Our teaching and quality laboratories weigh small samples all day and need their own bench instrument.
We ask for a design of an analytical balance with a glass draft shield.

1. Volume: 3,000 a year.
2. It weighs up to 120 g, vessel included, and reads to 0.1 mg. It meets class I of OIML R 76 with a verification interval of 1 mg, off-centre loads included.
3. It takes vessels up to 100 mm across and 190 mm high, with feet up to 65 mm across. They go in from the left, the right or above.
4. It works at 10 to 30 °C in rooms with ordinary ventilation.
5. It resets its own span. Users must not handle loose weights for this.
6. With the shield shut it fits a space 250 mm wide, 370 mm deep and 380 mm high. With the shield open it may take 480 mm of depth.
7. One person carries it between rooms: 6 kg at most.
8. Benches are up to 8 mm per metre out of level. The user must be able to level it, and see that it is level, without tools.
9. A hand that leans on the pan with 30 N must not harm the weighing system.
10. Powder gets spilled. The pan and the surfaces round it must lift off without tools, and the keys must have no gaps that collect powder.
11. The shield opens with one finger, at 2 N or less.
12. Power comes from our standard adapter: 12 V, 1 A, barrel plug 5.5 x 2.1 mm. Data goes out as RS-232 through a nine-pin D-sub with 4-40 posts 25 mm apart.
13. For density work it must also weigh a load that hangs below the balance, through a hole in the bench.

**Design reasoning**

**One part in 1.2 million**

120 g in steps of 0.1 mg is 1.2 million steps. A strain-gauge beam doesn't resolve that, so I balance the load with a coil in a magnet's field and read the current. The first question is whether the coil takes the load directly. I size it at 560 turns on a mean diameter of 26.1 mm, which is 46 m of wire. In a field I estimate at 0.26 T that gives about 12 N/A. With 120 g and a 10 g offset, a direct coil would need 1.28 N, or 107 mA. Through 123 ohms that is 13 V, more than the adapter has, and 1.4 W of heat inside the cell.

A lever solves this. The load pulls 14 mm from the pivot and the coil acts at 77 mm, a ratio of 5.5. The coil then gives 0.23 N at about 19.5 mA. Coil and 100 ohm measuring resistor together drop 4.4 V, and the coil makes under 50 mW.

Nothing in this train may slide. Two parallel guides, 34 mm apart, keep the load receiver upright. Guides, lever and link all bend in 0.1 mm spring strip. Hinges eroded from one block would avoid clamped joints, but each cell would need slow, fine cutting. Rolled strip arrives with its thickness, and a compound die blanks the guides' and lever's flexures. I accept the joints and must prove that they repeat.

The lever stands on two strips, 4 mm wide and 2 mm long at the waist. As columns with a free end they buckle at about 78 N together. Stops hold the coil to 0.2 mm of travel each way, so the lever turns only 0.0026 rad. A brass counterweight under the lever brings its centre of mass to the pivot's height, so that tilt hardly moves the zero.

Off-centre load is set by how parallel the guides are. The frame's flexure seats are cut 0.06 mm further apart than the receiver's, and two sprung screws bend the upper ones down by 0 to 0.12 mm. The seat spacings are held to ±0.025 mm and ±0.02 mm, 0.045 mm together, so the screws can reach parallel on every pair. They are set through the deck of the closed balance and sealed.

**A hand on the pan**

With a rigid pan, 30 N at the rim would put 30 x 40 / 34 = 35 N through the guides' strips. Instead a spring holds the pan's sleeve up against a head on the stem with 10 N. Pan, carrier and sleeve weigh about 0.7 N, so the pan sinks from 9.3 N in the middle. At the rim it rocks from 9.3 x 8.5 / 48.5 = 1.6 N, above the 1.2 N of a full load. After 2 mm the carrier's eight legs land on the draft ring, and the spring has passed about 13 N to the cell.

**Resetting the span**

A 64 g stainless weight waits above a seat on the pan post. It loads the receiver and not the lever, so it tests the same path as the sample. A gear motor turns a cam with 1 mm of eccentricity, a hinged lift sinks by 4.2 degrees, and the weight drops 2 mm onto its seat. The cam parks at dead centre, so the load doesn't turn it back. A spring leaf keeps the parked weight still when the balance is carried.

**Doors in a narrow space**

Hinged side doors 164 mm long would swing far outside the 250 mm width. Mine slide to the rear, past a column that stands inside them. The side doors run on nylon tape in grooves of the upper case. Their knobs meet rubber buffers after 121.5 mm, with the glass's middle still 3 mm ahead of the tape's end. The top door slides 134 mm on ledges of the column cap. It has no handle, because someone would lift the balance by it: that puts 4.8 x 9.81 = 47 N on it before any jerk, and the cap may yield at about 60 N. A thicker cap wouldn't save a drilled glass, which takes the same pull. So a ridge 3 mm high is stuck to the undrilled glass, round a space for a fingertip. A finger pushes it either way, but no hand can grip it. It goes on once the glass is in, and stops the open door at the top frame. Edges overlap instead of being sealed: gaskets would add drag to a 2 N door. Fins on the column stand 0.4 mm from the glass.

The main board stands in that column, on the rear cover. Its warmth leaves through slots above it instead of rising through the cell.

**Housing and feet**

Base and upper case are die-cast aluminium, stiff enough to carry the cell and the grooves, and 3,000 a year justifies the dies. The cell stands on three pads milled in one plane. The upper case bears on five screw towers only, and its rim stays 0.3 mm clear; a second seat there would let the screws bend the base under the cell.

Three feet always stand. The two front ones are wheels on M8 studs. The rear one is hard plastic, because a soft foot would give as the doors' weight moves back. I estimate that the balance's weight acts 34 mm inside the line from a front foot to the rear one. A rear corner lies 101 mm outside it, so about 4.8 x 9.81 x 34 / 101 = 16 N there would tip the balance. Two more of the hard feet catch it, near the rear corners in recesses 1.2 mm deep. The worst slope brings the bench 82.6 x 0.008 = 0.7 mm nearer to one of them, so they stay clear until then. The user levels to a bubble at front right.

The six keys are pillows embossed in one closed film. Pan, carrier, draft ring and floor plate all lie loose, and two finger holes lift the floor plate.

**Making the pieces**

Column, cap, top frame, handles, knobs and the top door's ridge are moulded in ABS, with draft and walls mostly near 2.5 mm. Pan and draft ring are drawn from stainless sheet. Cell frame, receiver and lever are milled from 6061, since their seats need close positions. The magnet's pot, pole piece and cover are turned from free-cutting steel and nickel plated. Guides, hood, lift, floor plate and rear cover are laser cut; hood and lift are also bent. Corner posts are sawn from one extrusion. Glass, display, bubble level, magnet, motor, switches and sensor are bought.

**Order of assembly**

The cell is built on the bench: magnet into frame, coil onto lever, coil centred with shims before the pivots are tightened, then pot cover, receiver, guides, link and post. It goes onto the base, followed by hood and calibration unit. The upper case is fitted with display, column, posts, pane and top frame, then lowered over the base. The post ends under the deck, so the case can't strike it. Rear cover with board, pan train and doors follow. Last come corner setting, calibration and seal.

**Check against the brief**

1. Volume: met in the choice of processes; not costed.
2. 120 g: met by calculation, at about 19.5 mA. Class I and repeatability to 0.1 mg are to be tested. I estimate an off-centre error of 0.11 mg at 40 g, against 0.5 mg allowed. At 120 g, 20 mm off centre, it is 0.98 mg against 1 mg, with nothing to spare. An estimate can't show that this passes: the stiffness of strips and seats has to be worked out before release, and the guides set further apart if it falls short.
3. Vessels: met. The side openings are 118 mm wide, the top one is 133 mm long, and 214 mm is clear above the pan, under the top frame's sides. The pan's flat is 76 mm across.
4. Temperature and drafts: to be tested. A sensor on the magnet's cover corrects for its temperature.
5. Span: met in function; accuracy to be tested.
6. Space: met without plugs and cables, 219 x 330 x 330.5 mm over the handles, of 250 x 370 x 380, and 423 mm deep with the top door open, of 480. Behind the rear cover 50 mm is left for the plugs; their cables' bends are to be checked.
7. Mass: estimated at 4.8 kg, to be weighed.
8. Levelling: met. The worst slope asks 293 x 0.008 = 2.3 mm of a foot, which has 3 mm inward and 6.5 mm outward with its full thread engaged.
9. 30 N: met for the cell by calculation, to be tested. The lever's strips take about 13 x 83 / 69 = 16 N and buckle at about 78 N. Pressed outside the legs, the carrier may tip off its cone: at the rim 30 x 6.5 = 195 Nmm lifts it, and its weight holds only about 20 Nmm. It needs a catch on the sleeve that opens by hand.
10. Cleaning: met for pan, carrier, ring and keys. Turning the floor plate out past the door knobs is to be tried; if it catches, its edges need notches.
11. Doors: about 0.32 kg x 9.81 x 0.3 = 1 N, to be tested.
12. Sockets: met; the balance draws about 3 W of the adapter's 12.
13. Weighing below: met, by a hook on the receiver above a plugged 16 mm hole.

Weak spots remain. The coil current relies on a strong samarium-cobalt magnet, whose field must be measured in the pot. Column, cap and top frame have sharp inside corners, which need radii before the moulds are cut. The lowered lift has only 0.7 mm to the weight, and the tolerances between them have yet to be added up. The bubble level can't be adjusted; it needs a seat that can be shimmed.

design.py (build123d, millimetres) builds the pieces and their assembly, and ends with product, the parts list, where each made piece names the folder of its shop programs. Its other words: bodies: what moves as one, the first standing still; joins: how the copies of a body hold; joints: a tree, each at 0 in the pose drawn; lifted: off the floor for this move; stops: copies that meet at the end of a range; loops: pins that close a linkage; followers: pushed along until they touch; springs: their two ends; cables: drawn only; order: each copy with the way it comes from, and how far; show: about six seconds of the product at work; comes_out: pulls right out; bends: pressed aside as the other moves; in_place: wound, tied or threaded where it sits; carries: the load of its use; yearly: how many are made in a year; spec: the ratings, loads, sizes and flows of such a product; tolerances: datums, sizes and fits that matter, by piece. Part 1 of 3:

FILE: design.py
"""Analytical balance, 120 g x 0.1 mg: force-compensation cell, motor-driven calibration weight, glass draft shield."""
from functools import cache
from math import cos, degrees, radians, sin, tan

from build123d import *


# Base and upper case
HALF_W, FRONT_Y, REAR_Y = 106, -165, 165
FRONT_BOW, CORNER_R, EDGE_R = 13, 14, 7.5
BOTTOM_Z, DECK_Z = 15, 82
SEAM = [(-180, 29), (-100, 39), (-40, 63), (180, 63)]  # (y, z) of the parting between the two
SEAM_R = 80
SEAM_GAP = 0.3  # the upper case bears on its screw bosses alone; its rim stands clear, so the screws can't bend the base under the cell
BASE_LEAN, CAST_DRAFT = 12, 3
WALL = 3
FLOOR_Z, CEILING_Z, LEDGE_Z = BOTTOM_Z + WALL, 78, 69
PANEL_Y, PANEL_Z, PANEL_TILT = -88.5, 70.5, 17.5
SHOULDER_Y = (-80, 10)
BROW_Y, BROW_Z, BROW_HALF, BROW_SLOPE, BROW_FALL = -61.5, 86.5, 82, 38, 33
CASE_SCREWS = [(-85, -105, 48), (85, -105, 48), (-80, -5, 64), (80, -5, 64), (-55, 130, 64)]
LIP_H, LIP_T, LIP_PLAY = 2.5, 1.7, 0.25  # a lip on the base's rim locates the upper case and closes the seam
RIB_X, RIB_Z, LOW_RIB_Z, PAD_D, PAD_STOCK = 42, 26, 20, 9, 0.5  # the floor's ribs and the cell's three milled pads
CABLE_Y, CABLE_SLOT = 138, (26, 12)  # the leads rise through the deck into the column
M3_CLEAR, M3_BOSS = 3.4, 7

# Feet and level
FOOT_X, FOOT_Y = 82.5, -137.5
REAR_FEET = [(0, 144, 0), (-FOOT_X, 140, 1.2), (FOOT_X, 140, 1.2)]  # x, y, depth of recess: the first always stands, the others only catch a push on a rear corner
WHEEL_D, WHEEL_H, WHEEL_RIBS, WHEEL_TURN = 38, 12, 12, 18
STUD_D, STUD_Z, STUD_L = 8, 8.5, 25
LEVEL_Y, LEVEL_HOLE = -136.5, 12
VIAL_D, VIAL_H, VIAL_Z = 15, 8, 42

# Front panel: x across, y up the slope from the film's top edge, z out of the face
FILM_HALF, FILM_SIDE, FILM_MID, FILM_T = 97, 63.5, 68, 0.28
WINDOW_W, WINDOW_H, WINDOW_V, WINDOW_T = 120, 31, -23.5, 1.5
KEYS, KEY_PITCH, KEY_V, KEY_D = 6, 18.3, -57.5, 16
LABEL_W, LABEL_H, LABEL_V, LABEL_T = 100, 12.5, -12, 0.2
KEY_BOARD = (134, 72, -30.5)  # width, height, middle
KEY_BOARD_Z, PCB = -9.2, 1.6
KEY_BOARD_SCREWS = [*[(x, v) for x in (-61, 61) for v in (1, -57.5)], (0, -47.3)]
KEY_RISE, KEY_HOLE, KEY_TRAVEL = 0.4, 14, 0.25  # each key is a pillow in the closed film, 0.1 above its switch

# Draft shield
GLASS, PLAY = 3, 0.3
TRACK_Z, PANE_Z = 72, 78  # floors of the grooves
DOOR_X, DOOR_Y, DOOR_TOP = 92.5, (-44.4, 120), 325  # inner face, front and rear edge, top edge (2 under the roof, 4 into its outer guide)
GLIDE_T, GLIDE_END = 0.5, 162.5  # the tape that a side door runs on
BUFFER_X, BUFFER_D, BUFFER_H = 88, 6, 5  # stops a side door while its centre of mass is still 5 inside the track
PANE_Y, PANE_HALF = -55, 96
POST_X, POST_Y, POST_TOP = (89, 98.5), (-56.7, -41.5), 320.5
TIE_X, TIE_Y, TIE_L = 94.7, -48.1, 262
RAIL_X, RAIL_Y, RAIL_Z = (85.5, 102), (-60, 163), (314, 330.5)
ROOF_Z, BAR_Y, BAR_Z, REAR_BAR_Y = 327, (-58, -44.3), 318.5, (122, 154)
LID_HALF, LID_Z = 89, 323.5
COLUMN_HALF, COLUMN_Y, COLUMN_TOP = 90.5, (97, 121, 154), 314.5  # y: front at the sides, front in the middle, back
LAND_X, FIN_X, FIN_T, FIN_TOP = 85, DOOR_X - 0.4, 2.5, 309.5  # a fin on each edge of the column closes the gap to the door
PLASTIC, MOULD_DRAFT = 2.5, 1
COLUMN_SCREWS = [(-70, 138), (70, 138)]
COVER_SCREWS = [(x, z) for x in (-30, 30) for z in (100, 297)]
HANDLE_L, HANDLE_H, HANDLE_T, HANDLE_R, HANDLE_RIBS, RIB_PITCH = 55, 14, 9, 12, 9, 5.4
HANDLE_Y, HANDLE_Z = -35, 114
RIDGE_SIZE, RIDGE_H, RIDGE_W, RIDGE_Y = (50, 30), 3, 5, -27  # on the top door
PLATE_W, PLATE_T, KNOB_D, KNOB_H, GLASS_HOLE = 10, 3, 11, 7, 6

# Pan
PAN_Y, PAN_D, PAN_Z, PAN_H, PAN_T, PAN_R = 19.5, 80, 99.5, 7, 0.6, 1.2
RING_OUT, RING_IN, RING_CONE, RING_T = 118, 92, 51, 0.6
TRAY_HALF, TRAY_FRONT, TRAY_REAR, TRAY_T = 88.5, -51, (94, 118), 0.8
COLLAR_D, RING_HOLE = 22, 23.2
FINGER_HOLES, FINGER_D, DISH_DEPTH = [(x, PAN_Y - 22) for x in (-36, 36)], 18, 4  # to lift the floor plate; the ring covers them

CELL_W, GUIDE_Z, GUIDE_T = 40, (27, 61), 4
RECEIVER_T, HINGE_Y, HINGE_GAP = 10, (6, 50), 2
FLEX_T, FLEX_W, FLEX_PITCH, FLEX_X, FLEX_NECK, CLAMP_T = 0.1, 8, 10, 15, 4, 1
CLAMP_REACH, BRIDGE_REACH, CLAMP_TIE = 4, 7.5, 2.2  # one plate clamps a pair of flexures; a bridge plate passes round post, springs or lever
FIXTURE_D = 2.5  # pins of the assembly fixture hold receiver and guides in these holes while the flexures are tightened
PIVOT_Y, PIVOT_Z, LEVER_T, LEVER_W, SLOT_W = 9, 42.5, 8, 7, 10
LINK_Y, LINK_Z = -RECEIVER_T / 2, 32
COIL_Y, SENSOR_Y, STOP_Y = 86, 113, 57.5  # lever ratio (86 - 9) / (9 + 5) = 5.5
COIL_TRAVEL = 0.2
# The counterweight hangs under the lever and brings its centre of mass to the pivot's height, so that tilt doesn't move the zero.
# It slides 3 each way, and is set to leave the coil about 10 g of the empty pan, so the current never reverses
COUNTER_Y, COUNTER_D, COUNTER_H, COUNTER_SLIDE = 36, 16, 12, 6
# Corner load: the frame's seats are cut CORNER_BIAS further apart than the receiver's, and slit under each fixed end of the upper guide.
# A screw bends that end down through a spring, 0.017 a turn and 0.12 in all; as drawn it is half way, where the guides are parallel
CORNER_BIAS, SLIT_Z, SLIT_NECK, CORNER_SCREWS, CORNER_SEAT = 0.06, (54, 56), 1.2, [(-8, 54.5), (8, 54.5)], 10.5
CORNER_SPRING = {"wire": 0.9, "outer": 5.4, "active_coils": 6, "free_length": 12.3}
FRAME_SEATS = (GUIDE_Z[0] - CORNER_BIAS / 2, GUIDE_Z[1] + CORNER_BIAS / 2)
FRAME_BAND, RECEIVER_BAND = 0.025, 0.02  # plus or minus, between upper and lower flexure seats: together they stay within the corner screws' reach
SEAL_SIZE, SEAL_DEPTH, ACCESS_D = (30, 14), 0.4, 6  # the corner screws are set through the deck of the closed balance, then sealed
SEAT_Z, PLATFORM_Z, BED_Z, STEP_Y, UPRIGHT_Y, SENSOR_Z = 21, 26, 33, 63, 64, 39.3
CELL_SCREWS = [(-16, 68.5), (16, 68.5), (0, SENSOR_Y)]
TERMINALS = [(-15, 23), (-15, 29)]
POT_D, POT_BORE, POT_H, POT_FLOOR, POT_SCREW_R, CAP_TOP = 42, 29, 13, 3.5, 17.75, 57
POT_POCKET, POCKET_GAP = POT_D + 0.1, 20  # the frame's pocket centres the pot
MAGNET_D, MAGNET_H, POLE_D, MAGNET_SEAT = 20, 5, 22, 0.5
COIL_D, COIL_H, COIL_PLAY = (24.6, 27.6), 4.5, 0.5  # 560 turns of 0.09 mm, 123 ohms, in 0.26 T: about 12 N/A, so 120 g takes 18 mA
LEAD_X, LEAD_Y, LEAD_NOTCH = -3.8, 12.8, 1.5  # the winding's ends leave by two notches in the former's upper rim, and are varnished in
HOOD_HALF, HOOD_Y, HOOD_TOP, HOOD_T, HOOD_FOOT = 26, (-16, 119), 67, 1, 12
HOOD_ROOF_Y, HOOD_FLAP_Z, HOOD_HOLE = 28, (24, 64), (0, 109, 14)  # hole for the leads: x, y, diameter
HOOD_SCREWS = [(x, y) for x in (-33.5, 33.5) for y in (0, 110)]
BED_TOP, LEVER_Z = PIVOT_Z - HINGE_GAP / 2, PIVOT_Z + HINGE_GAP / 2
AXIS_Z = LEVER_Z + LEVER_T / 2
POT_TOP = PLATFORM_Z + POT_H
LEVER_SWING = degrees(COIL_TRAVEL / (COIL_Y - PIVOT_Y))

WEIGHT_D, WEIGHT_H, WEIGHT_SPIGOT, WEIGHT_Z, WEIGHT_DROP = 46, 4, 2, 72, 2
WEIGHT_HOLE = 12
LIFT_T, LIFT_HALF, LIFT_PIVOT, LIFT_TAIL = 1.5, 24.5, (-60, 63), -83
LIFT_ARM = 23  # ahead of its ears the lift is narrower, and sinks between the cheeks wherever it sits on its pin
CAM_Y, CAM_D, CAM_T, CAM_THROW = -33, 9, 6, 1  # lowered, the lift stands clear of the weight above and the flexures' screws below
CHEEK_X, CHEEK_Y, CHEEK_TOP, CHEEK_T = 25, (-87, -24), 69, 1.5
BRACKET_SCREWS = [(0, -70), (0, -40)]
PIN_D, PIN_HALF, GROOVE_X, GROOVE_D, GROOVE_W = 3, 29, 26.9, 2.3, 0.7  # grooves for DIN 6799 clips
SWITCH_Y, SWITCH_PRESS = -78.5, 0.6
RETAINER_X, RETAINER_T, RETAINER_KNEES, RETAINER_RISE = 50, 0.3, (24, 44), 1
RETAINER_PRESS = 0.8  # it is bent so much deeper than it sits, and presses the parked weight with about 5 N
LIFT_Z = WEIGHT_Z - LIFT_T
CAM_Z = LIFT_Z - CAM_D / 2 - CAM_THROW
SWITCH_Z = LIFT_Z - 5.9 + SWITCH_PRESS
RETAINER_Z = WEIGHT_Z + WEIGHT_H + RETAINER_RISE
MOTOR_SCREWS = [(CAM_Y + d, CAM_Z) for d in (-4.5, 4.5)]
SWITCH_SCREWS = [(SWITCH_Y + d, SWITCH_Z) for d in (-3.25, 3.25)]

# Overload relief. A spring holds the sleeve up against the stem's head with 10 N, and only a short land touches the stem.
NOSE_D, NOSE_Z, STEM_D, STEM_THREAD, HEAD_D, STEM_TOP = 8, 77, 5, 5.5, 17, 95.7
TAPER_Z, TAPER_D, SLEEVE_BORE, SLEEVE_ROOM, SLEEVE_Z = (87, 94), (20.4, 19), 5.2, 16, 92.8
PAN_GIVE, LEGS, LEG_R = 2, 8, 33.5
PAN_SPRING = {"wire": 0.8, "outer": 7.6, "active_coils": 8, "free_length": 22.8}
WEIGHT_SEAT = WEIGHT_Z - WEIGHT_SPIGOT - WEIGHT_DROP

BOARD_X, BOARD_Y, BOARD_Z, STANDOFF_L = (-35, 35), (0, 140), 115, 8
BOARD_SCREWS = [(x, y) for x in (-30, 30) for y in (22, 135)]
SERIAL_Y, SERIAL_POSTS, SERIAL_PORT = 22, 25, (31, 13)  # D-sub 9
VENTS, VENT_PITCH, VENT_SIZE, VENT_Z = 9, 8, (24, 3), 272  # slots above the board let its warmth and the beeper's sound out
JACK = (55, 125)  # 5.5 x 2.1 barrel socket in the cover: x, z
PLUG_Y = 6
PLUGS = {"lift": (-29, 2), "coil": (-11, 2), "sensor": (-2, 2), "thermistor": (11, 2), "supply": (26, 2.5)}  # x of pin 1, pitch; no two have the same pitch and pin count
RIBBON_MAIN, RIBBON_KEYS = (20, 36), (30, 0)  # middles of the twelve-way plugs

# Earth tag on the cell
SOLDER_TAG_HOLE = 3.2  # screw hole
SOLDER_TAG_RING = 5.5  # ring's outside diameter
SOLDER_TAG_T = 0.3  # sheet thickness
SOLDER_TAG_BEND = 4.5  # from the screw to the bend
SOLDER_TAG_TAIL = 7.5  # from the bend to the tail's end
SOLDER_TAG_WIDE = 3  # tail width
SOLDER_TAG_EYE = 1.4  # wire eye
SOLDER_TAG_ANGLE = 0  # the tail's rise from flat

UP, DOWN, FORE, AFT, LEFT, RIGHT, SIDES = (0, 0, 1), (0, 0, -1), (0, -1, 0), (0, 1, 0), (-1, 0, 0), (1, 0, 0), (-1, 1)
ON = (Align.CENTER, Align.CENTER, Align.MIN)
UNDER = (Align.CENTER, Align.CENTER, Align.MAX)
PANEL = Plane((0, PANEL_Y, PANEL_Z), (1, 0, 0), (0, -sin(radians(PANEL_TILT)), cos(radians(PANEL_TILT))))
BROW = Plane((0, BROW_Y, BROW_Z), (1, 0, 0), (0, -sin(radians(BROW_SLOPE)), cos(radians(BROW_SLOPE))))
BOARD = Plane((0, COLUMN_Y[2] + 1 - STANDOFF_L, BOARD_Z), RIGHT, FORE)
LEVEL_V = (LEVEL_Y - PANEL_Y) / cos(radians(PANEL_TILT))
KEY_X = [(k - (KEYS - 1) / 2) * KEY_PITCH for k in range(KEYS)]


def slope(angle):
    return tan(radians(angle))


def block(x, y, z, mode=Mode.ADD):
    """A box between pairs of coordinates."""
    with Locations((min(x), min(y), min(z))):
        return Box(abs(x[1] - x[0]), abs(y[1] - y[0]), abs(z[1] - z[0]), align=Align.MIN, mode=mode)


def drafted(x, y, z, draft, corner=0, edge=0):
    """A block whose sides lean in from z[0] to z[1], with round corners and a round far edge."""
    with BuildPart() as part:
        with BuildSketch(Plane.XY.offset(z[0])):
            with Locations((sum(x) / 2, sum(y) / 2)):
                size = abs(x[1] - x[0]), abs(y[1] - y[0])
                RectangleRounded(*size, corner) if corner else Rectangle(*size)
        extrude(amount=z[1] - z[0], taper=draft)
        if edge:
            fillet(part.edges().group_by(Axis.Z)[-1 if z[1] > z[0] else 0], edge)
    return part.part


def turned(*profile, rounds=()):
    """A solid of revolution about z from (radius, z) corners; rounds: (corner's number, radius)."""
    with BuildPart() as part:
        with BuildSketch(Plane.XZ) as section:
            Polygon(*profile, align=None)
            for k, r in rounds:
                fillet(section.vertices().sort_by_distance((*profile[k], 0))[0], r)
        revolve(axis=Axis.Z)
    return part.part


def boss(d, root, tip):
    """A cast boss, d across at its tip, with draft and a round root."""
    way, r = (1 if tip > root else -1), d / 2 + abs(tip - root) * slope(2)
    return turned((0, root - way), (r + 1.5, root - way), (r + 1.5, root), (r, root), (d / 2, tip), (0, tip), rounds=[(3, 1)])


def drill(*holes):
    """Plain holes and threads, each by its mouth, direction, diameter and depth."""
    add([Solid.make_cylinder(d / 2, depth, Plane(origin=mouth, z_dir=way)) for mouth, way, d, depth in holes], mode=Mode.SUBTRACT)


def bore(d, start, end):
    way = Vector(end) - Vector(start)
    drill((start, way, d, way.length))


def bowed(half, side_y, mid_y, back_y):
    """An outline with one edge bowed from (+-half, side_y) through (0, mid_y)."""
    with BuildSketch() as sketch:
        with BuildLine():
            ThreePointArc((-half, side_y), (0, mid_y), (half, side_y))
            Polyline((half, side_y), (half, back_y), (-half, back_y), (-half, side_y))
        make_face()
    return sketch.sketch


def seam_z(y):
    (y0, z0), (y1, z1) = next(pair for pair in zip(SEAM, SEAM[1:]) if y <= pair[1][0])
    return z0 + (z1 - z0) * (y - y0) / (y1 - y0)


def panel_z(y):
    return PANEL_Z + (y - PANEL_Y) * slope(PANEL_TILT)


def under_line(points, radii):
    """All that lies under a side view of (y, z) points with rounded knees."""
    with BuildPart() as part:
        with BuildSketch(Plane.YZ) as side:
            Polygon((points[0][0], -40), (points[-1][0], -40), *points[::-1], align=None)
            for knee, r in zip(points[1:], radii):
                fillet(side.vertices().sort_by_distance((*knee, 0))[0], r)
        extrude(amount=150, both=True)
    return part.part


@cache
def below_seam():
    return under_line([(-220, SEAM[0][1]), *SEAM[:-1], (220, SEAM[-1][1])], [1, SEAM_R, SEAM_R])


def plan(z, lean, inset):
    """The outline at height z of walls that lean in, away from the seam, and meet it HALF_W from the middle."""
    def off(y):
        return inset + (seam_z(y) - z) * slope(lean)

    nose_y = FRONT_Y + FRONT_BOW
    side = [(HALF_W - off(nose_y), nose_y + off(nose_y)), *((HALF_W - off(y), y) for y, _ in SEAM[1:3]), (HALF_W - off(REAR_Y), REAR_Y - off(REAR_Y))]
    other = [(-x, y) for x, y in side]
    with BuildSketch(Plane.XY.offset(z)) as sketch:
        with BuildLine():
            ThreePointArc(other[0], (0, FRONT_Y + off(FRONT_Y)), side[0])
            Polyline(*side, *other[::-1])
        make_face()
        for point, r in zip(side + other, 2 * [CORNER_R - off(nose_y), 300, 300, CORNER_R + 4 - off(REAR_Y)]):
            fillet(sketch.vertices().sort_by_distance((*point, 0))[0], r)
    return sketch.sketch


@cache
def tub(inset):
    """The base's outer skin, or a skin that far inside it."""
    top = SEAM[-1][1] + 2 * LIP_H
    with BuildPart() as part:
        extrude(plan(top, BASE_LEAN, inset), amount=top - BOTTOM_Z - inset, dir=(0, 0, -1), taper=BASE_LEAN)
        fillet(part.edges().group_by(Axis.Z)[0], 1.2 if inset else 3)
    return part.part


@cache
def dome(inset):
    """The case's outer skin without deck and brow, or a skin that far inside it."""
    top = [(-180, panel_z(-180)), (SHOULDER_Y[0], panel_z(SHOULDER_Y[0])), (SHOULDER_Y[1], DECK_Z), (180, DECK_Z)]
    low = SEAM[0][1] - 2
    with BuildPart() as part:
        extrude(plan(low, -CAST_DRAFT, inset), amount=DECK_Z + 2 - low, dir=(0, 0, 1), taper=CAST_DRAFT)
        add(under_line([(y, z - inset * 1.05) for y, z in top], [35, 400]), mode=Mode.INTERSECT)
        roof = [f for f in part.faces() if f.normal_at().Z > 0.5]
        fillet([e for f in roof for e in f.edges() if abs(e.center().X) > 50 or abs(e.center().Y) > 150], EDGE_R - inset)
    return part.part


def brow(inset, back_y):
    """The ridge in front of the pane."""
    top, drop = BROW_Z - inset, 15.5
    front, half = BROW_Y + inset / 3, BROW_HALF - inset / 3
    with BuildPart() as part:
        for z, reach in ((top - drop, drop), (top, 0)):
            with BuildSketch(Plane.XY.offset(z)):
                x, y = min(half + reach / slope(BROW_FALL), 120), front - reach / slope(BROW_SLOPE)
                Polygon((-x, y), (x, y), (x, back_y + reach * slope(CAST_DRAFT)), (-x, back_y + reach * slope(CAST_DRAFT)), align=None)
        loft(ruled=True)
        fillet([e for e in part.edges() if e.center().Z > top - drop + 1 and e.center().Y < back_y - 0.5], 4 - inset)
    return part.part


@cache
def case_room():
    """The hollow of the upper case."""
    with BuildPart() as room:
        add(dome(WALL))
        split(bisect_by=Plane.XY.offset(LEDGE_Z), keep=Keep.BOTTOM)
        add(drafted((-89.3, 89.3), (-39, REAR_Y - 6), (LEDGE_Z - 1, CEILING_Z), CAST_DRAFT, 5, 1.5))
        add(drafted((-86, 86), (-48.3, -30), (LEDGE_Z - 2, CEILING_Z - 0.5), CAST_DRAFT, 4, 1.5))
        add(drafted((-85, 85), (-70, -40), (LEDGE_Z - 3, PANE_Z - WALL), CAST_DRAFT, 3, 1.5))
        with BuildPart():
            add(brow(WALL, PANE_Y - 4.2))
            add(drafted((-POST_X[1] + 0.5, POST_X[1] - 0.5), (-100, 0), (60, 100), CAST_DRAFT), mode=Mode.INTERSECT)
    return room.part


def window_outline(grow=0):
    with BuildSketch() as sketch:
        with Locations((0, WINDOW_V)):
            Rectangle(WINDOW_W + 2 * grow, WINDOW_H + 2 * grow)
        chamfer(sketch.vertices().group_by(Axis.Y)[0], 5)
        fillet(sketch.vertices(), 1 + grow)
    return sketch.sketch


def lip_skin(inset, lean):
    """A skin that far inside the seam, which widens upward by lean."""
    with BuildPart() as part:
        extrude(plan(BOTTOM_Z, lean, inset), amount=LEDGE_Z - BOTTOM_Z, dir=(0, 0, 1), taper=-lean)
    return part.part


def tower_core(z):
    """The hollow under a case screw, up to the face that its head bears on."""
    return turned((0, BOTTOM_Z - 1), (4 + (z - BOTTOM_Z) * slope(2), BOTTOM_Z - 1), (4, z - WALL), (0, z - WALL), rounds=[(2, 0.8)])


def floor_rib(start, end, top):
    """A rib on the base's floor between two points, with draft and round roots."""
    side = [(2.5, FLOOR_Z - 1), (2.5, FLOOR_Z), (1.25, FLOOR_Z), (1.25 - (top - FLOOR_Z) * slope(CAST_DRAFT), top)]
    way = Vector(end) - Vector(start)
    with BuildPart() as rib:
        with BuildSketch(Plane(start, way.cross(Vector(DOWN)), way)) as section:
            Polygon(*side, *[(-x, z) for x, z in side[::-1]], align=None)
            fillet(section.vertices().group_by(Axis.Y)[1].sort_by(Axis.X)[1:3], 1)
        extrude(amount=way.length)
    return rib.part


CELL_PADS = [(x, PAN_Y + y) for x, y in CELL_SCREWS]
FLOOR_BOSSES = [(x, PAN_Y + y) for x, y in HOOD_SCREWS + BRACKET_SCREWS]

def floor_ribs():
    """Two long ribs, low ones that close the hood's lower edge, and a tee through the cell's pads to the rear foot."""
    side, front, rear, pads = HOOD_HALF + HOOD_T / 2, PAN_Y + HOOD_Y[0] - 1.5, PAN_Y + HOOD_Y[1] + 1.5, CELL_PADS[0][1]
    with BuildPart() as ribs:
        add([floor_rib((s * RIB_X, -125), (s * RIB_X, REAR_Y), RIB_Z) for s in SIDES])
        add([floor_rib((s * side, front), (s * side, rear), LOW_RIB_Z) for s in SIDES])
        add([floor_rib((-RIB_X, y), (RIB_X, y), z) for y, z in ((front, HOOD_FLAP_Z[0] - 0.5), (pads, LOW_RIB_Z), (rear, LOW_RIB_Z))])
        add(floor_rib((0, pads), (0, REAR_Y), LOW_RIB_Z))
        add(tub(WALL / 2), mode=Mode.INTERSECT)
    return ribs.part

def base_holes():
    return [
        *[((x, y, z), DOWN, M3_CLEAR, WALL) for x, y, z in CASE_SCREWS],
        *[((x, y, SEAT_Z), DOWN, M3_CLEAR, SEAT_Z - BOTTOM_Z) for x, y in CELL_PADS],
        *[((x, y, SEAT_Z), DOWN, 3, SEAT_Z - BOTTOM_Z) for x, y in FLOOR_BOSSES],
        *[((s * FOOT_X, FOOT_Y, BOTTOM_Z), UP, STUD_D, 12) for s in SIDES],
        *[((x, y, BOTTOM_Z + depth), UP, 4, LOW_RIB_Z - BOTTOM_Z) for x, y, depth in REAR_FEET],
        ((0, PAN_Y + LINK_Y, BOTTOM_Z), UP, 16, WALL),  # for weighing below
    ]


def make_base(machined=True):
    with BuildPart() as base:
        add(tub(0))
        add(below_seam(), mode=Mode.INTERSECT)
        with BuildPart():  # the lip
            add(lip_skin(WALL + LIP_PLAY, -CAST_DRAFT))
            add(tub(WALL / 2), mode=Mode.INTERSECT)
            add(Pos(0, 0, LIP_H) * below_seam(), mode=Mode.INTERSECT)
        with BuildPart(mode=Mode.SUBTRACT):
            add(tub(WALL))
            add(lip_skin(WALL + LIP_PLAY + LIP_T, CAST_DRAFT), mode=Mode.INTERSECT)
        add(floor_ribs())
        add([  # bosses
            *[Pos(x, y) * boss(13, FLOOR_Z, z) for x, y, z in CASE_SCREWS],
            *[Pos(x, y) * boss(PAD_D, FLOOR_Z, SEAT_Z if machined else SEAT_Z + PAD_STOCK) for x, y in CELL_PADS],
            *[Pos(x, y) * boss(M3_BOSS, FLOOR_Z, SEAT_Z) for x, y in FLOOR_BOSSES],
            *[Pos(s * FOOT_X, FOOT_Y) * boss(15, FLOOR_Z, BOTTOM_Z + 12) for s in SIDES],
            *[Pos(x, y) * boss(M3_BOSS + 1, FLOOR_Z, LOW_RIB_Z + depth) for x, y, depth in REAR_FEET],
        ])
        add([  # cored hollows
            *[Pos(x, y) * tower_core(z) for x, y, z in CASE_SCREWS],
            *[Pos(s * FOOT_X, FOOT_Y, BOTTOM_Z - 1) * Solid.make_cone(2.3, 3.1, 14) for s in SIDES],
            *[Pos(x, y, BOTTOM_Z - 1) * Solid.make_cone(8.5, 8.4, 1 + depth) for x, y, depth in REAR_FEET[1:]],
        ], mode=Mode.SUBTRACT)
        if machined:
            drill(*base_holes())
    return base.part


def panel_bosses():
    """What hangs under the front panel: bosses for the display board and two case screws, and the level's cup."""
    with BuildPart() as bosses:
        for x, v in KEY_BOARD_SCREWS:
            tip = PANEL.from_local_coords((x, v, KEY_BOARD_Z))
            with BuildSketch(Plane.XY.offset(tip.Z + 10)):
                with Locations((x, tip.Y - 0.8)):
                    SlotOverall(9.5, 7.4, rotation=90)
            extrude(amount=-13, taper=2)
        split(bisect_by=PANEL.offset(KEY_BOARD_Z))
        add([Pos(x, y) * boss(M3_BOSS - 1, LEDGE_Z, z) for x, y, z in CASE_SCREWS if y < PANEL_Y])
        add(Pos(FOOT_X, LEVEL_Y, VIAL_Z) * Solid.make_cone(9.7, 10.5, 20))
        split(bisect_by=PANEL.offset(-WALL / 2), keep=Keep.BOTTOM)
    return bosses.part


def dish(wall):
    """The hollow under a finger hole of the floor plate, or the bulge that far below it."""
    top, floor = DECK_Z - TRAY_T - wall / 2, DECK_Z - TRAY_T - DISH_DEPTH - wall
    r = FINGER_D / 2 - 1 + wall / 2
    return turned((0, floor), (r, floor), (r + top - floor, top), (0, top), rounds=[(1, 2 + wall)])


def make_case(machined=True):
    groove, tray_z = (DOOR_X - PLAY, DOOR_X + GLASS + PLAY), DECK_Z - TRAY_T
    seal, slot = [(-w / 2, w / 2) for w in SEAL_SIZE], [(-w / 2, w / 2) for w in CABLE_SLOT]
    with BuildPart() as case:
        add(dome(0))
        block((-DOOR_X - 1, DOOR_X + 1), (PANE_Y - 1, 40), (TRACK_Z, DECK_Z))
        with BuildPart():
            add(brow(0, PANE_Y - 0.7))
            block((-POST_X[1] - 2, POST_X[1] + 2), (-100, 0), (0, 100), Mode.INTERSECT)
        add([case_room(), Pos(0, 0, SEAM_GAP) * below_seam()], mode=Mode.SUBTRACT)
        add([  # seats of the floor plate, pane, doors and posts; the window and its rebate
            extrude(Pos(0, 0, DECK_Z - TRAY_T) * bowed(TRAY_HALF + 0.4, TRAY_REAR[0] + 0.4, TRAY_REAR[1] + 0.4, PANE_Y + 1), TRAY_T, UP, taper=-CAST_DRAFT, mode=Mode.PRIVATE),
            drafted((-POST_X[0] - 2, POST_X[0] + 2), (PANE_Y - PLAY, PANE_Y + GLASS + PLAY), (PANE_Z, BROW_Z + 1), -CAST_DRAFT),
            *[drafted([s * x for x in groove], (POST_Y[1] - 2, REAR_Y + 5), (TRACK_Z, DECK_Z + 1), -CAST_DRAFT) for s in SIDES],
            *[drafted((s * (POST_X[0] - 0.15), s * (POST_X[1] + 0.15)), (POST_Y[0] - 0.15, POST_Y[1] + 0.15), (TRACK_Z, BROW_Z), -CAST_DRAFT) for s in SIDES],
            *[extrude(PANEL.offset(-depth) * window_outline(grow), depth + 2, UP, taper=-CAST_DRAFT, mode=Mode.PRIVATE) for grow, depth in ((3, WINDOW_T), (-0.7, 5))],
        ], mode=Mode.SUBTRACT)
        add([  # collar and bosses
            Pos(0, PAN_Y, CEILING_Z) * Solid.make_cone(COLLAR_D / 2 + 0.3, COLLAR_D / 2, 6.5),
            *panel_bosses().solids(),
            *[Pos(x, y) * boss(M3_BOSS - 1, CEILING_Z, z) for x, y, z in CASE_SCREWS if y > PANEL_Y],
            *[Pos(s * RETAINER_X, PAN_Y, RETAINER_Z + RETAINER_T) * Solid.make_cone(M3_BOSS / 2, M3_BOSS / 2 + 1, 1.5) for s in SIDES],
            *[Pos(x, y) * boss(M3_BOSS - 1, CEILING_Z, CEILING_Z - 3) for x, y in COLUMN_SCREWS],
            *[Pos(x, y) * dish(WALL) for x, y in FINGER_HOLES],
        ])
        add([  # hollows
            *[Pos(x, y) * dish(0) for x, y in FINGER_HOLES],
            Pos(0, PAN_Y + CORNER_SCREWS[0][1]) * drafted(*seal, (tray_z - SEAL_DEPTH, DECK_Z), -CAST_DRAFT, 2),
            Pos(0, CABLE_Y) * drafted(*slot, (CEILING_Z - 1, DECK_Z + 1), -CAST_DRAFT, 5),
            Pos(0, PAN_Y, CEILING_Z - 1) * Solid.make_cone(8, 7.4, 8),
            Pos(FOOT_X, LEVEL_Y, VIAL_Z) * Solid.make_cone(VIAL_D / 2 + 0.55, VIAL_D / 2 + 0.05, VIAL_H),
            Pos(FOOT_X, LEVEL_Y, VIAL_Z + VIAL_H) * Solid.make_cone(LEVEL_HOLE / 2 - 0.3, LEVEL_HOLE / 2 + 0.3, 10),
        ], mode=Mode.SUBTRACT)
        if machined:
            drill(*case_holes())
    return case.part


def case_holes():
    return [
        *[((x, y, z), UP, 3, 10) for x, y, z in CASE_SCREWS],
        *[((s * RETAINER_X, PAN_Y, RETAINER_Z + RETAINER_T), UP, 3, DECK_Z - TRAY_T - RETAINER_Z - RETAINER_T) for s in SIDES],
        *[((x, y, CEILING_Z - 3), UP, 3, 7) for x, y in COLUMN_SCREWS],
        *[((s * TIE_X, TIE_Y, LEDGE_Z), UP, M3_CLEAR, WALL) for s in SIDES],
        *[(PANEL.from_local_coords((x, v, KEY_BOARD_Z)), PANEL.z_dir, 3, 7.4) for x, v in KEY_BOARD_SCREWS],
        *[(PANEL.from_local_coords((x, KEY_V, 0)), -PANEL.z_dir, KEY_HOLE, WALL + 0.1) for x in KEY_X],
        *[((x, PAN_Y + y, DECK_Z - TRAY_T - SEAL_DEPTH), DOWN, ACCESS_D, WALL) for x, y in CORNER_SCREWS],
    ]


def make_wheel():
    r = WHEEL_D / 2
    with BuildPart() as wheel:
        for grow in (0, 1.5):
            with BuildPart() as skin:
                with BuildSketch(Plane.XZ):
                    with BuildLine():
                        Polyline((11 + grow, WHEEL_H), (0, WHEEL_H), (0, 2.5), (r + grow, 2.5))
                        RadiusArc((r + grow, 2.5), (11 + grow, WHEEL_H), -12)
                    make_face()
                revolve(axis=Axis.Z)
                if grow:
                    with BuildPart(mode=Mode.INTERSECT):
                        with PolarLocations(0, WHEEL_RIBS // 2, angular_range=180):
                            add(drafted((-r - 3, r + 3), (-1.2, 1.2), (2, WHEEL_H + 1), MOULD_DRAFT))
        add(turned((9, 2), (r - 2.4, 2), (r - 4.2, 6.5), (11.5, 9.3), (9.6, 9.3)), mode=Mode.SUBTRACT)
        add(turned((0, 0), (4, 0), (9, 1), (9.1, 3), (0, 3)))
        add(Location((0, 0, STUD_Z), (180, 0, 0)) * make_hex_screw(STUD_D, STUD_L), mode=Mode.SUBTRACT)
    return wheel.part


def column_body(inset):
    """The sides thin toward the back, inside and outside, for draft."""
    side_y, mid_y, back_y = COLUMN_Y
    front, wide, narrow = side_y + inset, COLUMN_HALF - inset, COLUMN_HALF - inset - (back_y - side_y) * slope(0.6)
    nose, half = (narrow, wide) if inset else (wide, narrow)
    with BuildPart() as part:
        with BuildSketch(Plane.XY.offset(DECK_Z)):
            with BuildLine():
                ThreePointArc((-LAND_X, front), (0, mid_y + inset), (LAND_X, front))
                Polyline((LAND_X, front), (nose, front), (half, back_y), (-half, back_y), (-nose, front), (-LAND_X, front))
            make_face()
        extrude(amount=COLUMN_TOP - DECK_Z, dir=(0, 0, 1))
        fillet(part.edges().filter_by(Axis.Z).filter_by(lambda e: e.center().Y < mid_y and abs(e.center().X) > LAND_X + 1), 0.7 if inset else 2)
    return part.part


def column_room():
    with BuildPart() as room:
        add(column_body(PLASTIC))
        for z, way in ((DECK_Z + PLASTIC, 1), (COLUMN_TOP - PLASTIC, -1)):
            split(bisect_by=Plane((0, COLUMN_SCREWS[0][1], z), z_dir=(0, slope(0.6), way)))
    return room.part


def make_column():
    with BuildPart() as column:
        add(column_body(0))
        for s in SIDES:
            block((s * (COLUMN_HALF - PLASTIC), s * FIN_X), (COLUMN_Y[0], COLUMN_Y[0] + FIN_T), (DECK_Z, FIN_TOP))
        fillet(column.edges().filter_by(Axis.Z).filter_by(lambda e: abs(e.center().X) > COLUMN_HALF + 1).group_by(Axis.Y)[0], 1)
        add(column_room(), mode=Mode.SUBTRACT)
        with BuildSketch(Plane.XY.offset(DECK_Z)) as notch:  # for the leads
            with Locations((0, COLUMN_Y[2])):
                Trapezoid(CABLE_SLOT[0] + 5, COLUMN_Y[2] - CABLE_Y + CABLE_SLOT[1] / 2 + 1, 90 - MOULD_DRAFT, rotation=180, align=(Align.CENTER, Align.MIN))
            fillet(notch.vertices().group_by(Axis.Y)[0], 5)
        extrude(amount=2 * PLASTIC, mode=Mode.SUBTRACT)
        length = COLUMN_Y[2] - COLUMN_Y[1] + 1
        with Locations(*[Plane((x, COLUMN_Y[2], z), z_dir=(0, -1, 0)) for x, z in COVER_SCREWS]):
            add(turned((1.5, 0), (3.3, 0), (3.7, length), (0, length), (0, length - 3), (1.2, length - 3)))
        for x, y in COLUMN_SCREWS:
            bore(M3_CLEAR, (x, y, DECK_Z), (x, y, COLUMN_TOP))
    return column.part


def make_rear_cover():
    with BuildPart() as cover:
        with BuildSketch():
            with Locations((0, (DECK_Z + COLUMN_TOP) / 2)):
                RectangleRounded(2 * COLUMN_HALF - 2, COLUMN_TOP - DECK_Z - 1, 2)
            with Locations(*COVER_SCREWS):
                Circle(2, mode=Mode.SUBTRACT)
            with Locations(*[(x, BOARD_Z + y) for x, y in BOARD_SCREWS]):  # for the standoffs
                Circle(2.1, mode=Mode.SUBTRACT)
            with Locations((0, BOARD_Z + SERIAL_Y)):
                RectangleRounded(*SERIAL_PORT, 1.5, mode=Mode.SUBTRACT)
            with Locations((0, VENT_Z)), GridLocations(VENT_PITCH, 1, VENTS, 1):
                SlotOverall(*VENT_SIZE, rotation=90, mode=Mode.SUBTRACT)
            with Locations(JACK):
                Circle(4.1, mode=Mode.SUBTRACT)
        extrude(amount=1)
    return cover.part


def post_section():
    """A rebate for the pane in front, a groove for the door behind."""
    (x0, x1), (y0, y1), lip = POST_X, POST_Y, 1.4
    pane_back, door_in, door_out = PANE_Y + GLASS, DOOR_X - PLAY, DOOR_X + GLASS + PLAY
    return [(x0, pane_back), (x1 - lip, pane_back), (x1 - lip, y0 + lip), (x1 - 3.5, y0 + lip), (x1 - 3.5, y0), (x1, y0), (x1, y1), (door_out, y1),
            (door_out, DOOR_Y[0]), (door_in, DOOR_Y[0]), (door_in, y1), (door_in - lip, y1), (door_in - lip, pane_back + lip), (x0, pane_back + lip)]


def make_post():
    with BuildPart() as post:
        with BuildSketch():
            Polygon(*[(x - TIE_X, y - TIE_Y) for x, y in post_section()], align=None)
            Circle(M3_CLEAR / 2, mode=Mode.SUBTRACT)
        extrude(amount=POST_TOP - TRACK_Z, dir=(0, 0, 1))
    return post.part


def make_top_frame():
    (x0, x1), (y0, y1), (z0, z1) = RAIL_X, RAIL_Y, RAIL_Z
    skirt, end_r = DOOR_X + GLASS + PLAY, (x1 - x0) / 2
    with BuildPart() as frame:
        with BuildPart() as rail:
            with BuildSketch(Plane.XY.offset(z0)) as outline:
                with Locations((x0, y0)):
                    Rectangle(x1 - x0, y1 - y0, align=Align.MIN)
                fillet(outline.vertices().group_by(Axis.Y)[-1], end_r - 1)
                fillet(outline.vertices().group_by(Axis.Y)[0], 2.5)
            extrude(amount=z1 - z0, taper=MOULD_DRAFT)
            fillet(rail.edges().group_by(Axis.Z)[-1], 2)
            add(drafted((x0 - 5, POST_X[1] + 0.7), (POST_Y[0] - 0.4, y1 + 5), (z0, ROOF_Z), MOULD_DRAFT), mode=Mode.SUBTRACT)
            add(drafted((x0 - 5, x1 + 5), (y1 - 6, y1 + 5), (z0, ROOF_Z), MOULD_DRAFT), mode=Mode.SUBTRACT)
            for rib, z in (((LID_HALF + 0.5, DOOR_X - PLAY), LID_Z), ((skirt, skirt + 1.8), LID_Z - PLASTIC)):  # guide the doors
                add(drafted(rib, (TIE_Y, COLUMN_Y[2]), (ROOF_Z, z), MOULD_DRAFT))
        mirror(about=Plane.YZ)
        with BuildPart() as bar:
            add(drafted((-x0 - 3, x0 + 3), (BAR_Y[0], BAR_Y[1] + 0.15), (BAR_Z, z1 - 0.3), MOULD_DRAFT))
            fillet(bar.edges().filter_by(Axis.X).group_by(Axis.Z)[-1], 1.5)
            add(drafted((-x1, x1), (PANE_Y - PLAY - 0.2, 0), (BAR_Z, ROOF_Z), MOULD_DRAFT), mode=Mode.SUBTRACT)
        add(drafted((-TIE_X + 3, TIE_X - 3), (BAR_Y[1] - 2.2, BAR_Y[1] - 0.1), (ROOF_Z, POST_TOP + 0.5), MOULD_DRAFT))  # stops the top door
        add(drafted((-x0 - 2, x0 + 2), REAR_BAR_Y, (ROOF_Z, ROOF_Z + 2), MOULD_DRAFT))
        with Locations((-TIE_X, TIE_Y), (TIE_X, TIE_Y)):  # bosses for the tie rods' inserts
            add(drafted((-4.6, 4.6), (-3.6, 3.6), (ROOF_Z, POST_TOP), MOULD_DRAFT))
        for x in (-TIE_X, TIE_X):
            bore(4, (x, TIE_Y, POST_TOP), (x, TIE_Y, POST_TOP + 7))
    return frame.part


def cap_body(inset):
    side_y, mid_y, back_y = COLUMN_Y
    with BuildPart() as part:
        with BuildSketch(Plane.XY.offset(LID_Z - inset)) as outline:
            add(bowed(COLUMN_HALF - inset, side_y - 2 + inset * 1.4, mid_y + 0.2 + inset, back_y - inset))
            fillet(outline.vertices(), PLASTIC + 0.7 - inset)
        extrude(amount=LID_Z - inset - COLUMN_TOP, dir=DOWN, taper=-MOULD_DRAFT if inset else MOULD_DRAFT)
    return part.part


def make_column_cap():
    """Caps the column; its two arms are the ledges that the top door slides on."""
    with BuildPart() as cap:
        add(cap_body(0))
        for s in (-1, 1):
            block((s * RAIL_X[0], s * (DOOR_X - PLAY)), (POST_Y[1] + 0.5, COLUMN_Y[2]), (LID_Z - PLASTIC, LID_Z))
        add(cap_body(PLASTIC), mode=Mode.SUBTRACT)
        with Locations(*COLUMN_SCREWS):
            add(turned((1.2, COLUMN_TOP), (3, COLUMN_TOP), (3.15, LID_Z - 1), (0, LID_Z - 1), (0, LID_Z - PLASTIC), (1.1, LID_Z - PLASTIC)))
        for x, y in COLUMN_SCREWS:
            bore(2.2, (x, y, COLUMN_TOP), (x, y, LID_Z - 1.5))
    return cap.part


def make_handle():
    with BuildPart() as handle:
        with BuildSketch(Plane.XZ) as side:
            Trapezoid(HANDLE_L, HANDLE_H, 88, align=(Align.CENTER, Align.MIN))
            fillet(side.vertices().group_by(Axis.Y)[-1], HANDLE_R)
        extrude(amount=HANDLE_T, both=True)
        with BuildSketch(Plane.YZ):
            Trapezoid(HANDLE_T, HANDLE_H + 1, 83, align=(Align.CENTER, Align.MIN))
        extrude(amount=HANDLE_L, both=True, mode=Mode.INTERSECT)
        fillet([e for e in handle.edges() if e.center().Z > 0.1 and abs(e.center().Y) > 1], 1.5)
        for k in range(HANDLE_RIBS):
            x = (k - HANDLE_RIBS // 2) * RIB_PITCH
            add(drafted((x - 1.1, x + 1.1), (-4.1, 4.1), (2, 11.5 - 1.5 * max(abs(k - HANDLE_RIBS // 2) - 3, 0) ** 2), 2))
        for s in (-1, 1):
            add(drafted((s * 5, s * 23.5), (-2, 2), (0, 8.5), 6, 1.5), mode=Mode.SUBTRACT)
        bore(4, (0, 0, 0), (0, 0, 8))  # for an M3 insert
    return handle.part


def make_inner_plate():
    with BuildPart() as plate:
        add(drafted((-HANDLE_L / 2, HANDLE_L / 2), (-PLATE_W / 2, PLATE_W / 2), (0, -PLATE_T), 2, 2.5))
        Cylinder(GLASS_HOLE / 2 - 0.2, GLASS - 0.4, align=ON)  # keeps the screw off the glass
        Hole(M3_CLEAR / 2)
    return plate.part


def make_knob():
    with BuildPart() as knob:
        add(turned((0, 0), (KNOB_D / 2, 0), (KNOB_D / 2 - 0.25, KNOB_H), (0, KNOB_H), rounds=[(2, 1.2)]))
        add(Pos(0, 0, 1.5) * make_hex_screw(3, 12), mode=Mode.SUBTRACT)
    return knob.part


def make_door_ridge():
    """Runs round a space for a fingertip, which pushes the top door either way; too low to lift the balance by."""
    x, y = RIDGE_SIZE[0] / 2, RIDGE_SIZE[1] / 2
    with BuildPart() as ridge:
        add(drafted((-x, x), (-y, y), (0, RIDGE_H), MOULD_DRAFT, 6, 1.5))
        add(drafted((RIDGE_W - x, x - RIDGE_W), (RIDGE_W - y, y - RIDGE_W), (-1, RIDGE_H + 1), -MOULD_DRAFT, 3), mode=Mode.SUBTRACT)
    return ridge.part


def make_glass(x, y, hole=None):
    with BuildPart() as pane:
        block(x, y, (0, GLASS))
        if hole:
            with Locations(hole):
                Hole(GLASS_HOLE / 2)
    return pane.part

def film_outline():
    with BuildSketch() as film:
        add(bowed(FILM_HALF, -FILM_SIDE, -FILM_MID, 0))
        fillet(film.vertices().group_by(Axis.Y)[0], 7)
        fillet(film.vertices().group_by(Axis.Y)[-1], 3)
        add(window_outline(), mode=Mode.SUBTRACT)
        with Locations((FOOT_X, LEVEL_V)):
            Circle(LEVEL_HOLE / 2, mode=Mode.SUBTRACT)
    return film.sketch


def make_film():
    with BuildPart() as film:
        extrude(film_outline(), amount=FILM_T, dir=(0, 0, 1))
        for z, mode in ((FILM_T, Mode.ADD), (0, Mode.SUBTRACT)):  # the keys are embossed
            with Locations(*[(x, KEY_V, z) for x in KEY_X]):
                Cone(KEY_D / 2, KEY_D / 2 - KEY_RISE, KEY_RISE, align=ON, mode=mode)
    return film.part


def make_label(size=(LABEL_W, LABEL_H), corner=1):
    with BuildPart() as label:
        with BuildSketch():
            RectangleRounded(*size, corner)
        extrude(amount=LABEL_T)
    return label.part


def make_window():
    with BuildPart() as window:
        extrude(window_outline(2.4), amount=WINDOW_T, dir=(0, 0, 1))
    return window.part


def make_seal():
    return make_label([w - 1 for w in SEAL_SIZE], 2)


def make_floor_plate():
    with BuildPart() as plate:
        with BuildSketch() as outline:
            add(bowed(TRAY_HALF, *TRAY_REAR, TRAY_FRONT))
            fillet(outline.vertices(), 1)
            with Locations((0, PAN_Y)):
                Circle(RING_HOLE / 2, mode=Mode.SUBTRACT)
            with Locations(*FINGER_HOLES):
                Circle(FINGER_D / 2, mode=Mode.SUBTRACT)
        extrude(amount=TRAY_T, dir=(0, 0, 1))
    return plate.part

def ring_face(lift, start=RING_HOLE / 2, end=RING_OUT / 2):
    """Corners and roundings of the draft ring's underside (lift 0) or upper side (lift RING_T)."""
    inner, rim = RING_IN / 2 + RING_T - lift, 2 - (RING_T - lift) / cos(radians(RING_CONE))
    return [(start, lift), (inner, lift), *[(r, rim + (RING_OUT / 2 - r) * slope(RING_CONE)) for r in (inner, end)]], [3 - lift, 1.2 + lift]


def make_ring():
    with BuildPart() as ring:
        with BuildSketch(Plane.XZ) as section:
            (low, low_r), (high, high_r) = ring_face(0), ring_face(RING_T)
            Polygon(*low, *high[::-1], align=None)
            for corner, r in zip(low[1:3] + high[1:3], low_r + high_r):
                fillet(section.vertices().sort_by_distance((*corner, 0))[0], r)
        revolve(axis=Axis.Z)
    return ring.part


def make_pan():
    """Lies face down: z runs from the weighing face into the skirt."""
    r = PAN_D / 2
    return turned((0, 0), (r, 0), (r, PAN_H), (r - PAN_T, PAN_H), (r - PAN_T, PAN_T), (0, PAN_T), rounds=[(1, PAN_R + PAN_T), (4, PAN_R)])


def make_carrier():
    top, r, hub = PAN_Z - PAN_T, PAN_D / 2 - PAN_T - 0.3, TAPER_D[0] / 2 + 1.8
    with BuildPart() as carrier:
        add(turned((TAPER_D[0] / 2, TAPER_Z[0]), (hub, TAPER_Z[0]), (hub + 0.3, top - 1.6), (r - 1.7, top - 1.6), (r - 1.5, top - 3.5), (r, top - 3.5), (r, top),
                   (TAPER_D[1] / 2 - (top - TAPER_Z[1]) / 10, top), rounds=[(2, 1), (3, 0.8), (6, 1.5)]))
        with PolarLocations(LEG_R, LEGS):
            add(boss(2.6, top - 1.6, DECK_Z + RING_T + PAN_GIVE))
    return carrier.part


# The cell and the calibration unit

def pan_post_profile():
    """M4 spigot, foot, the weight's seat and centring cone, and a nose that ends under the deck, out of the way when the case is closed."""
    foot, r = GUIDE_Z[1], NOSE_D / 2
    return [(0, foot - 7), (1.5, foot - 7), (2, foot - 6.5), (2, foot - 1.5), (1.5, foot - 1.5), (1.5, foot), (r, foot), (r, WEIGHT_SEAT - 3), (10, WEIGHT_SEAT - 3),
            (10, WEIGHT_SEAT), (WEIGHT_HOLE / 2 - 0.2, WEIGHT_SEAT), (r, WEIGHT_SEAT + 1.2), (r, NOSE_Z), (0, NOSE_Z)]


POST_HOLES = [((0, 0, NOSE_Z), DOWN, 3, STEM_THREAD + 3), ((-NOSE_D / 2, 0, GUIDE_Z[1] + 2), RIGHT, 1.5, NOSE_D)]  # for the stem, and a tommy bar
STEM_HOLES = [((x, 0, STEM_TOP), DOWN, 1.5, STEM_TOP - TAPER_Z[1]) for x in (-5.5, 5.5)]  # for a pin spanner


def make_pan_post():
    with BuildPart() as post:
        add(turned(*pan_post_profile()))
        drill(*POST_HOLES)
    return post.part


def pan_stem_profile():
    """M3 spigot, shank, and the head that the sleeve bears on."""
    tip, r, head = NOSE_Z - STEM_THREAD, STEM_D / 2, HEAD_D / 2
    return [(0, tip), (1.1, tip), (1.5, tip + 0.4), (1.5, NOSE_Z - 1), (1.15, NOSE_Z - 1), (1.15, NOSE_Z), (r, NOSE_Z), (r, TAPER_Z[1]), (head, TAPER_Z[1]), (head, STEM_TOP), (0, STEM_TOP)]


def make_pan_stem():
    with BuildPart() as stem:
        add(turned(*pan_stem_profile()))
        drill(*STEM_HOLES)
    return stem.part


def pan_sleeve_profile():
    (z0, z1), (d0, d1), land, room = TAPER_Z, TAPER_D, SLEEVE_BORE / 2, SLEEVE_ROOM / 2
    return [(land + 0.3, z1), (d1 / 2, z1), (d0 / 2, z0), (room, z0), (room, SLEEVE_Z), (land, SLEEVE_Z), (land, z1 - 0.3)]


def make_pan_sleeve():
    return turned(*pan_sleeve_profile())


def make_spring(spring, length):
    return make_sleeve(spring["outer"], spring["outer"] - 2 * spring["wire"], 0, length)


def make_counterweight():
    return make_sleeve(COUNTER_D, 3, -COUNTER_H, 0)


def clamp_corners(reach):
    inner, outer, tie = FLEX_X - FLEX_W / 2, FLEX_X + FLEX_W / 2, reach - CLAMP_TIE
    side = [(inner, tie), (inner, -FLEX_W / 2), (outer, -FLEX_W / 2), (outer, reach)]
    return side + [(-x, y) for x, y in side[::-1]]


def make_clamp(reach=CLAMP_REACH):
    """Holds a pair of flexures flat up to the edge of their seat; on two screws, it can't turn and drag them."""
    with BuildPart() as clamp:
        with BuildSketch() as outline:
            Polygon(*clamp_corners(reach), align=None)
            fillet(outline.vertices(), 1)
            with GridLocations(2 * FLEX_X, 1, 2, 1):
                Circle(1.6, mode=Mode.SUBTRACT)
        extrude(amount=CLAMP_T)
    return clamp.part


def make_bridge():
    return make_clamp(BRIDGE_REACH)


def make_link_plate():
    with BuildPart() as plate:
        with BuildSketch():
            RectangleRounded(FLEX_W, FLEX_W, 1)
            Circle(1.6, mode=Mode.SUBTRACT)
        extrude(amount=CLAMP_T)
    return plate.part


def flexure_holes(y, seats=GUIDE_Z):
    """The threads for the guides' flexures: top and bottom, left and right."""
    return [((x, y, z), (0, 0, way), 3, 9) for x in (-FLEX_X, FLEX_X) for z, way in zip(seats, (1, -1))]


def make_receiver(drilled=True):
    with BuildPart() as receiver:
        block((-CELL_W / 2, CELL_W / 2), (-RECEIVER_T / 2, RECEIVER_T / 2), GUIDE_Z)
        with BuildSketch(Plane.XZ):
            with Locations((0, LINK_Z + 4)):
                RectangleRounded(21, GUIDE_Z[1] - 8 - LINK_Z - 4, 3.5, align=(Align.CENTER, Align.MIN))
        extrude(amount=RECEIVER_T, both=True, mode=Mode.SUBTRACT)
        if drilled:
            drill(*receiver_holes())
    return receiver.part


def receiver_holes():
    return [
        *flexure_holes(HINGE_Y[0] - FLEX_PITCH / 2),
        ((0, 0, GUIDE_Z[1]), DOWN, 4, 8),
        ((0, LINK_Y, LINK_Z), AFT, 3, RECEIVER_T),
        *[((x, LINK_Y, sum(GUIDE_Z) / 2), AFT, FIXTURE_D, RECEIVER_T) for x in (-FLEX_X, FLEX_X)],
    ]


def frame_holes():
    low, high = FRAME_SEATS
    return [
        *flexure_holes(HINGE_Y[1] + FLEX_PITCH / 2, FRAME_SEATS),
        *[((x, PIVOT_Y, PIVOT_Z - FLEX_PITCH / 2), AFT, 3, 9) for x in (-FLEX_X, FLEX_X)],
        *[((x, y, SEAT_Z), UP, 3, 9) for x, y in CELL_SCREWS],
        *[((0, COIL_Y + s * POT_SCREW_R, SEAT_Z), UP, 3, PLATFORM_Z - SEAT_Z) for s in SIDES],
        *[((x, SENSOR_Y, SENSOR_Z), DOWN, 3, 9) for x in (-9.5, 9.5)],
        *[((x, y, BED_TOP), DOWN, M3_CLEAR, BED_TOP - BED_Z) for x, y in TERMINALS],
        *[((x, y, high), DOWN, M3_CLEAR, high - SLIT_Z[1] + 0.3) for x, y in CORNER_SCREWS],
        *[((x, y, SLIT_Z[0]), DOWN, 3, 11.5) for x, y in CORNER_SCREWS],
        ((0, STOP_Y - 2, low), UP, 3, PIVOT_Z - low),
    ]


def counter_window():
    with BuildSketch(Plane.XY.offset(BED_Z)) as window:
        with Locations((0, COUNTER_Y)):
            SlotOverall(COUNTER_D + COUNTER_SLIDE + 2, COUNTER_D + 2, rotation=90)
    return window.sketch


def make_cell_frame():
    (low, high), front, end = FRAME_SEATS, HINGE_Y[1] + HINGE_GAP / 2, SENSOR_Y + 4
    with BuildPart() as frame:
        with BuildSketch(Plane.YZ):
            Polygon((PIVOT_Y, BED_Z), (front, BED_Z), (front, low), (STEP_Y, low), (STEP_Y, SEAT_Z), (end, SEAT_Z), (end, SENSOR_Z),
                    (SENSOR_Y - 4, SENSOR_Z), (SENSOR_Y - 4, BED_Z), (UPRIGHT_Y, BED_Z), (UPRIGHT_Y, high), (front, high), (front, BED_TOP), (PIVOT_Y, BED_TOP), align=None)
        extrude(amount=CELL_W / 2, both=True)
        with BuildSketch(Plane.XY.offset(PLATFORM_Z)):  # the pot's pocket
            with Locations((0, COIL_Y)):
                Circle(POT_POCKET / 2)
                Rectangle(2 * CELL_W, POCKET_GAP)
        extrude(amount=BED_Z - PLATFORM_Z, mode=Mode.SUBTRACT)
        extrude(counter_window(), amount=BED_TOP - BED_Z, mode=Mode.SUBTRACT)
        block((-SLOT_W / 2, SLOT_W / 2), (front, UPRIGHT_Y), (BED_TOP, high), Mode.SUBTRACT)  # the lever passes here
        block((-CELL_W, CELL_W), (front, UPRIGHT_Y - SLIT_NECK), SLIT_Z, Mode.SUBTRACT)
        drill(*frame_holes())
    return frame.part


GUIDE_HOLES = [((x, y, GUIDE_T), DOWN, d, GUIDE_T) for x in (-FLEX_X, FLEX_X)
               for y, d in ((HINGE_Y[0] + FLEX_PITCH / 2, 3), (sum(HINGE_Y) / 2, FIXTURE_D), (HINGE_Y[1] - FLEX_PITCH / 2, 3))]


def guide_outline():
    with BuildSketch() as outline:
        with Locations((0, sum(HINGE_Y) / 2)):
            RectangleRounded(CELL_W, HINGE_Y[1] - HINGE_Y[0] - HINGE_GAP, 1)
            RectangleRounded(22, 30, 4, mode=Mode.SUBTRACT)
    return outline.sketch
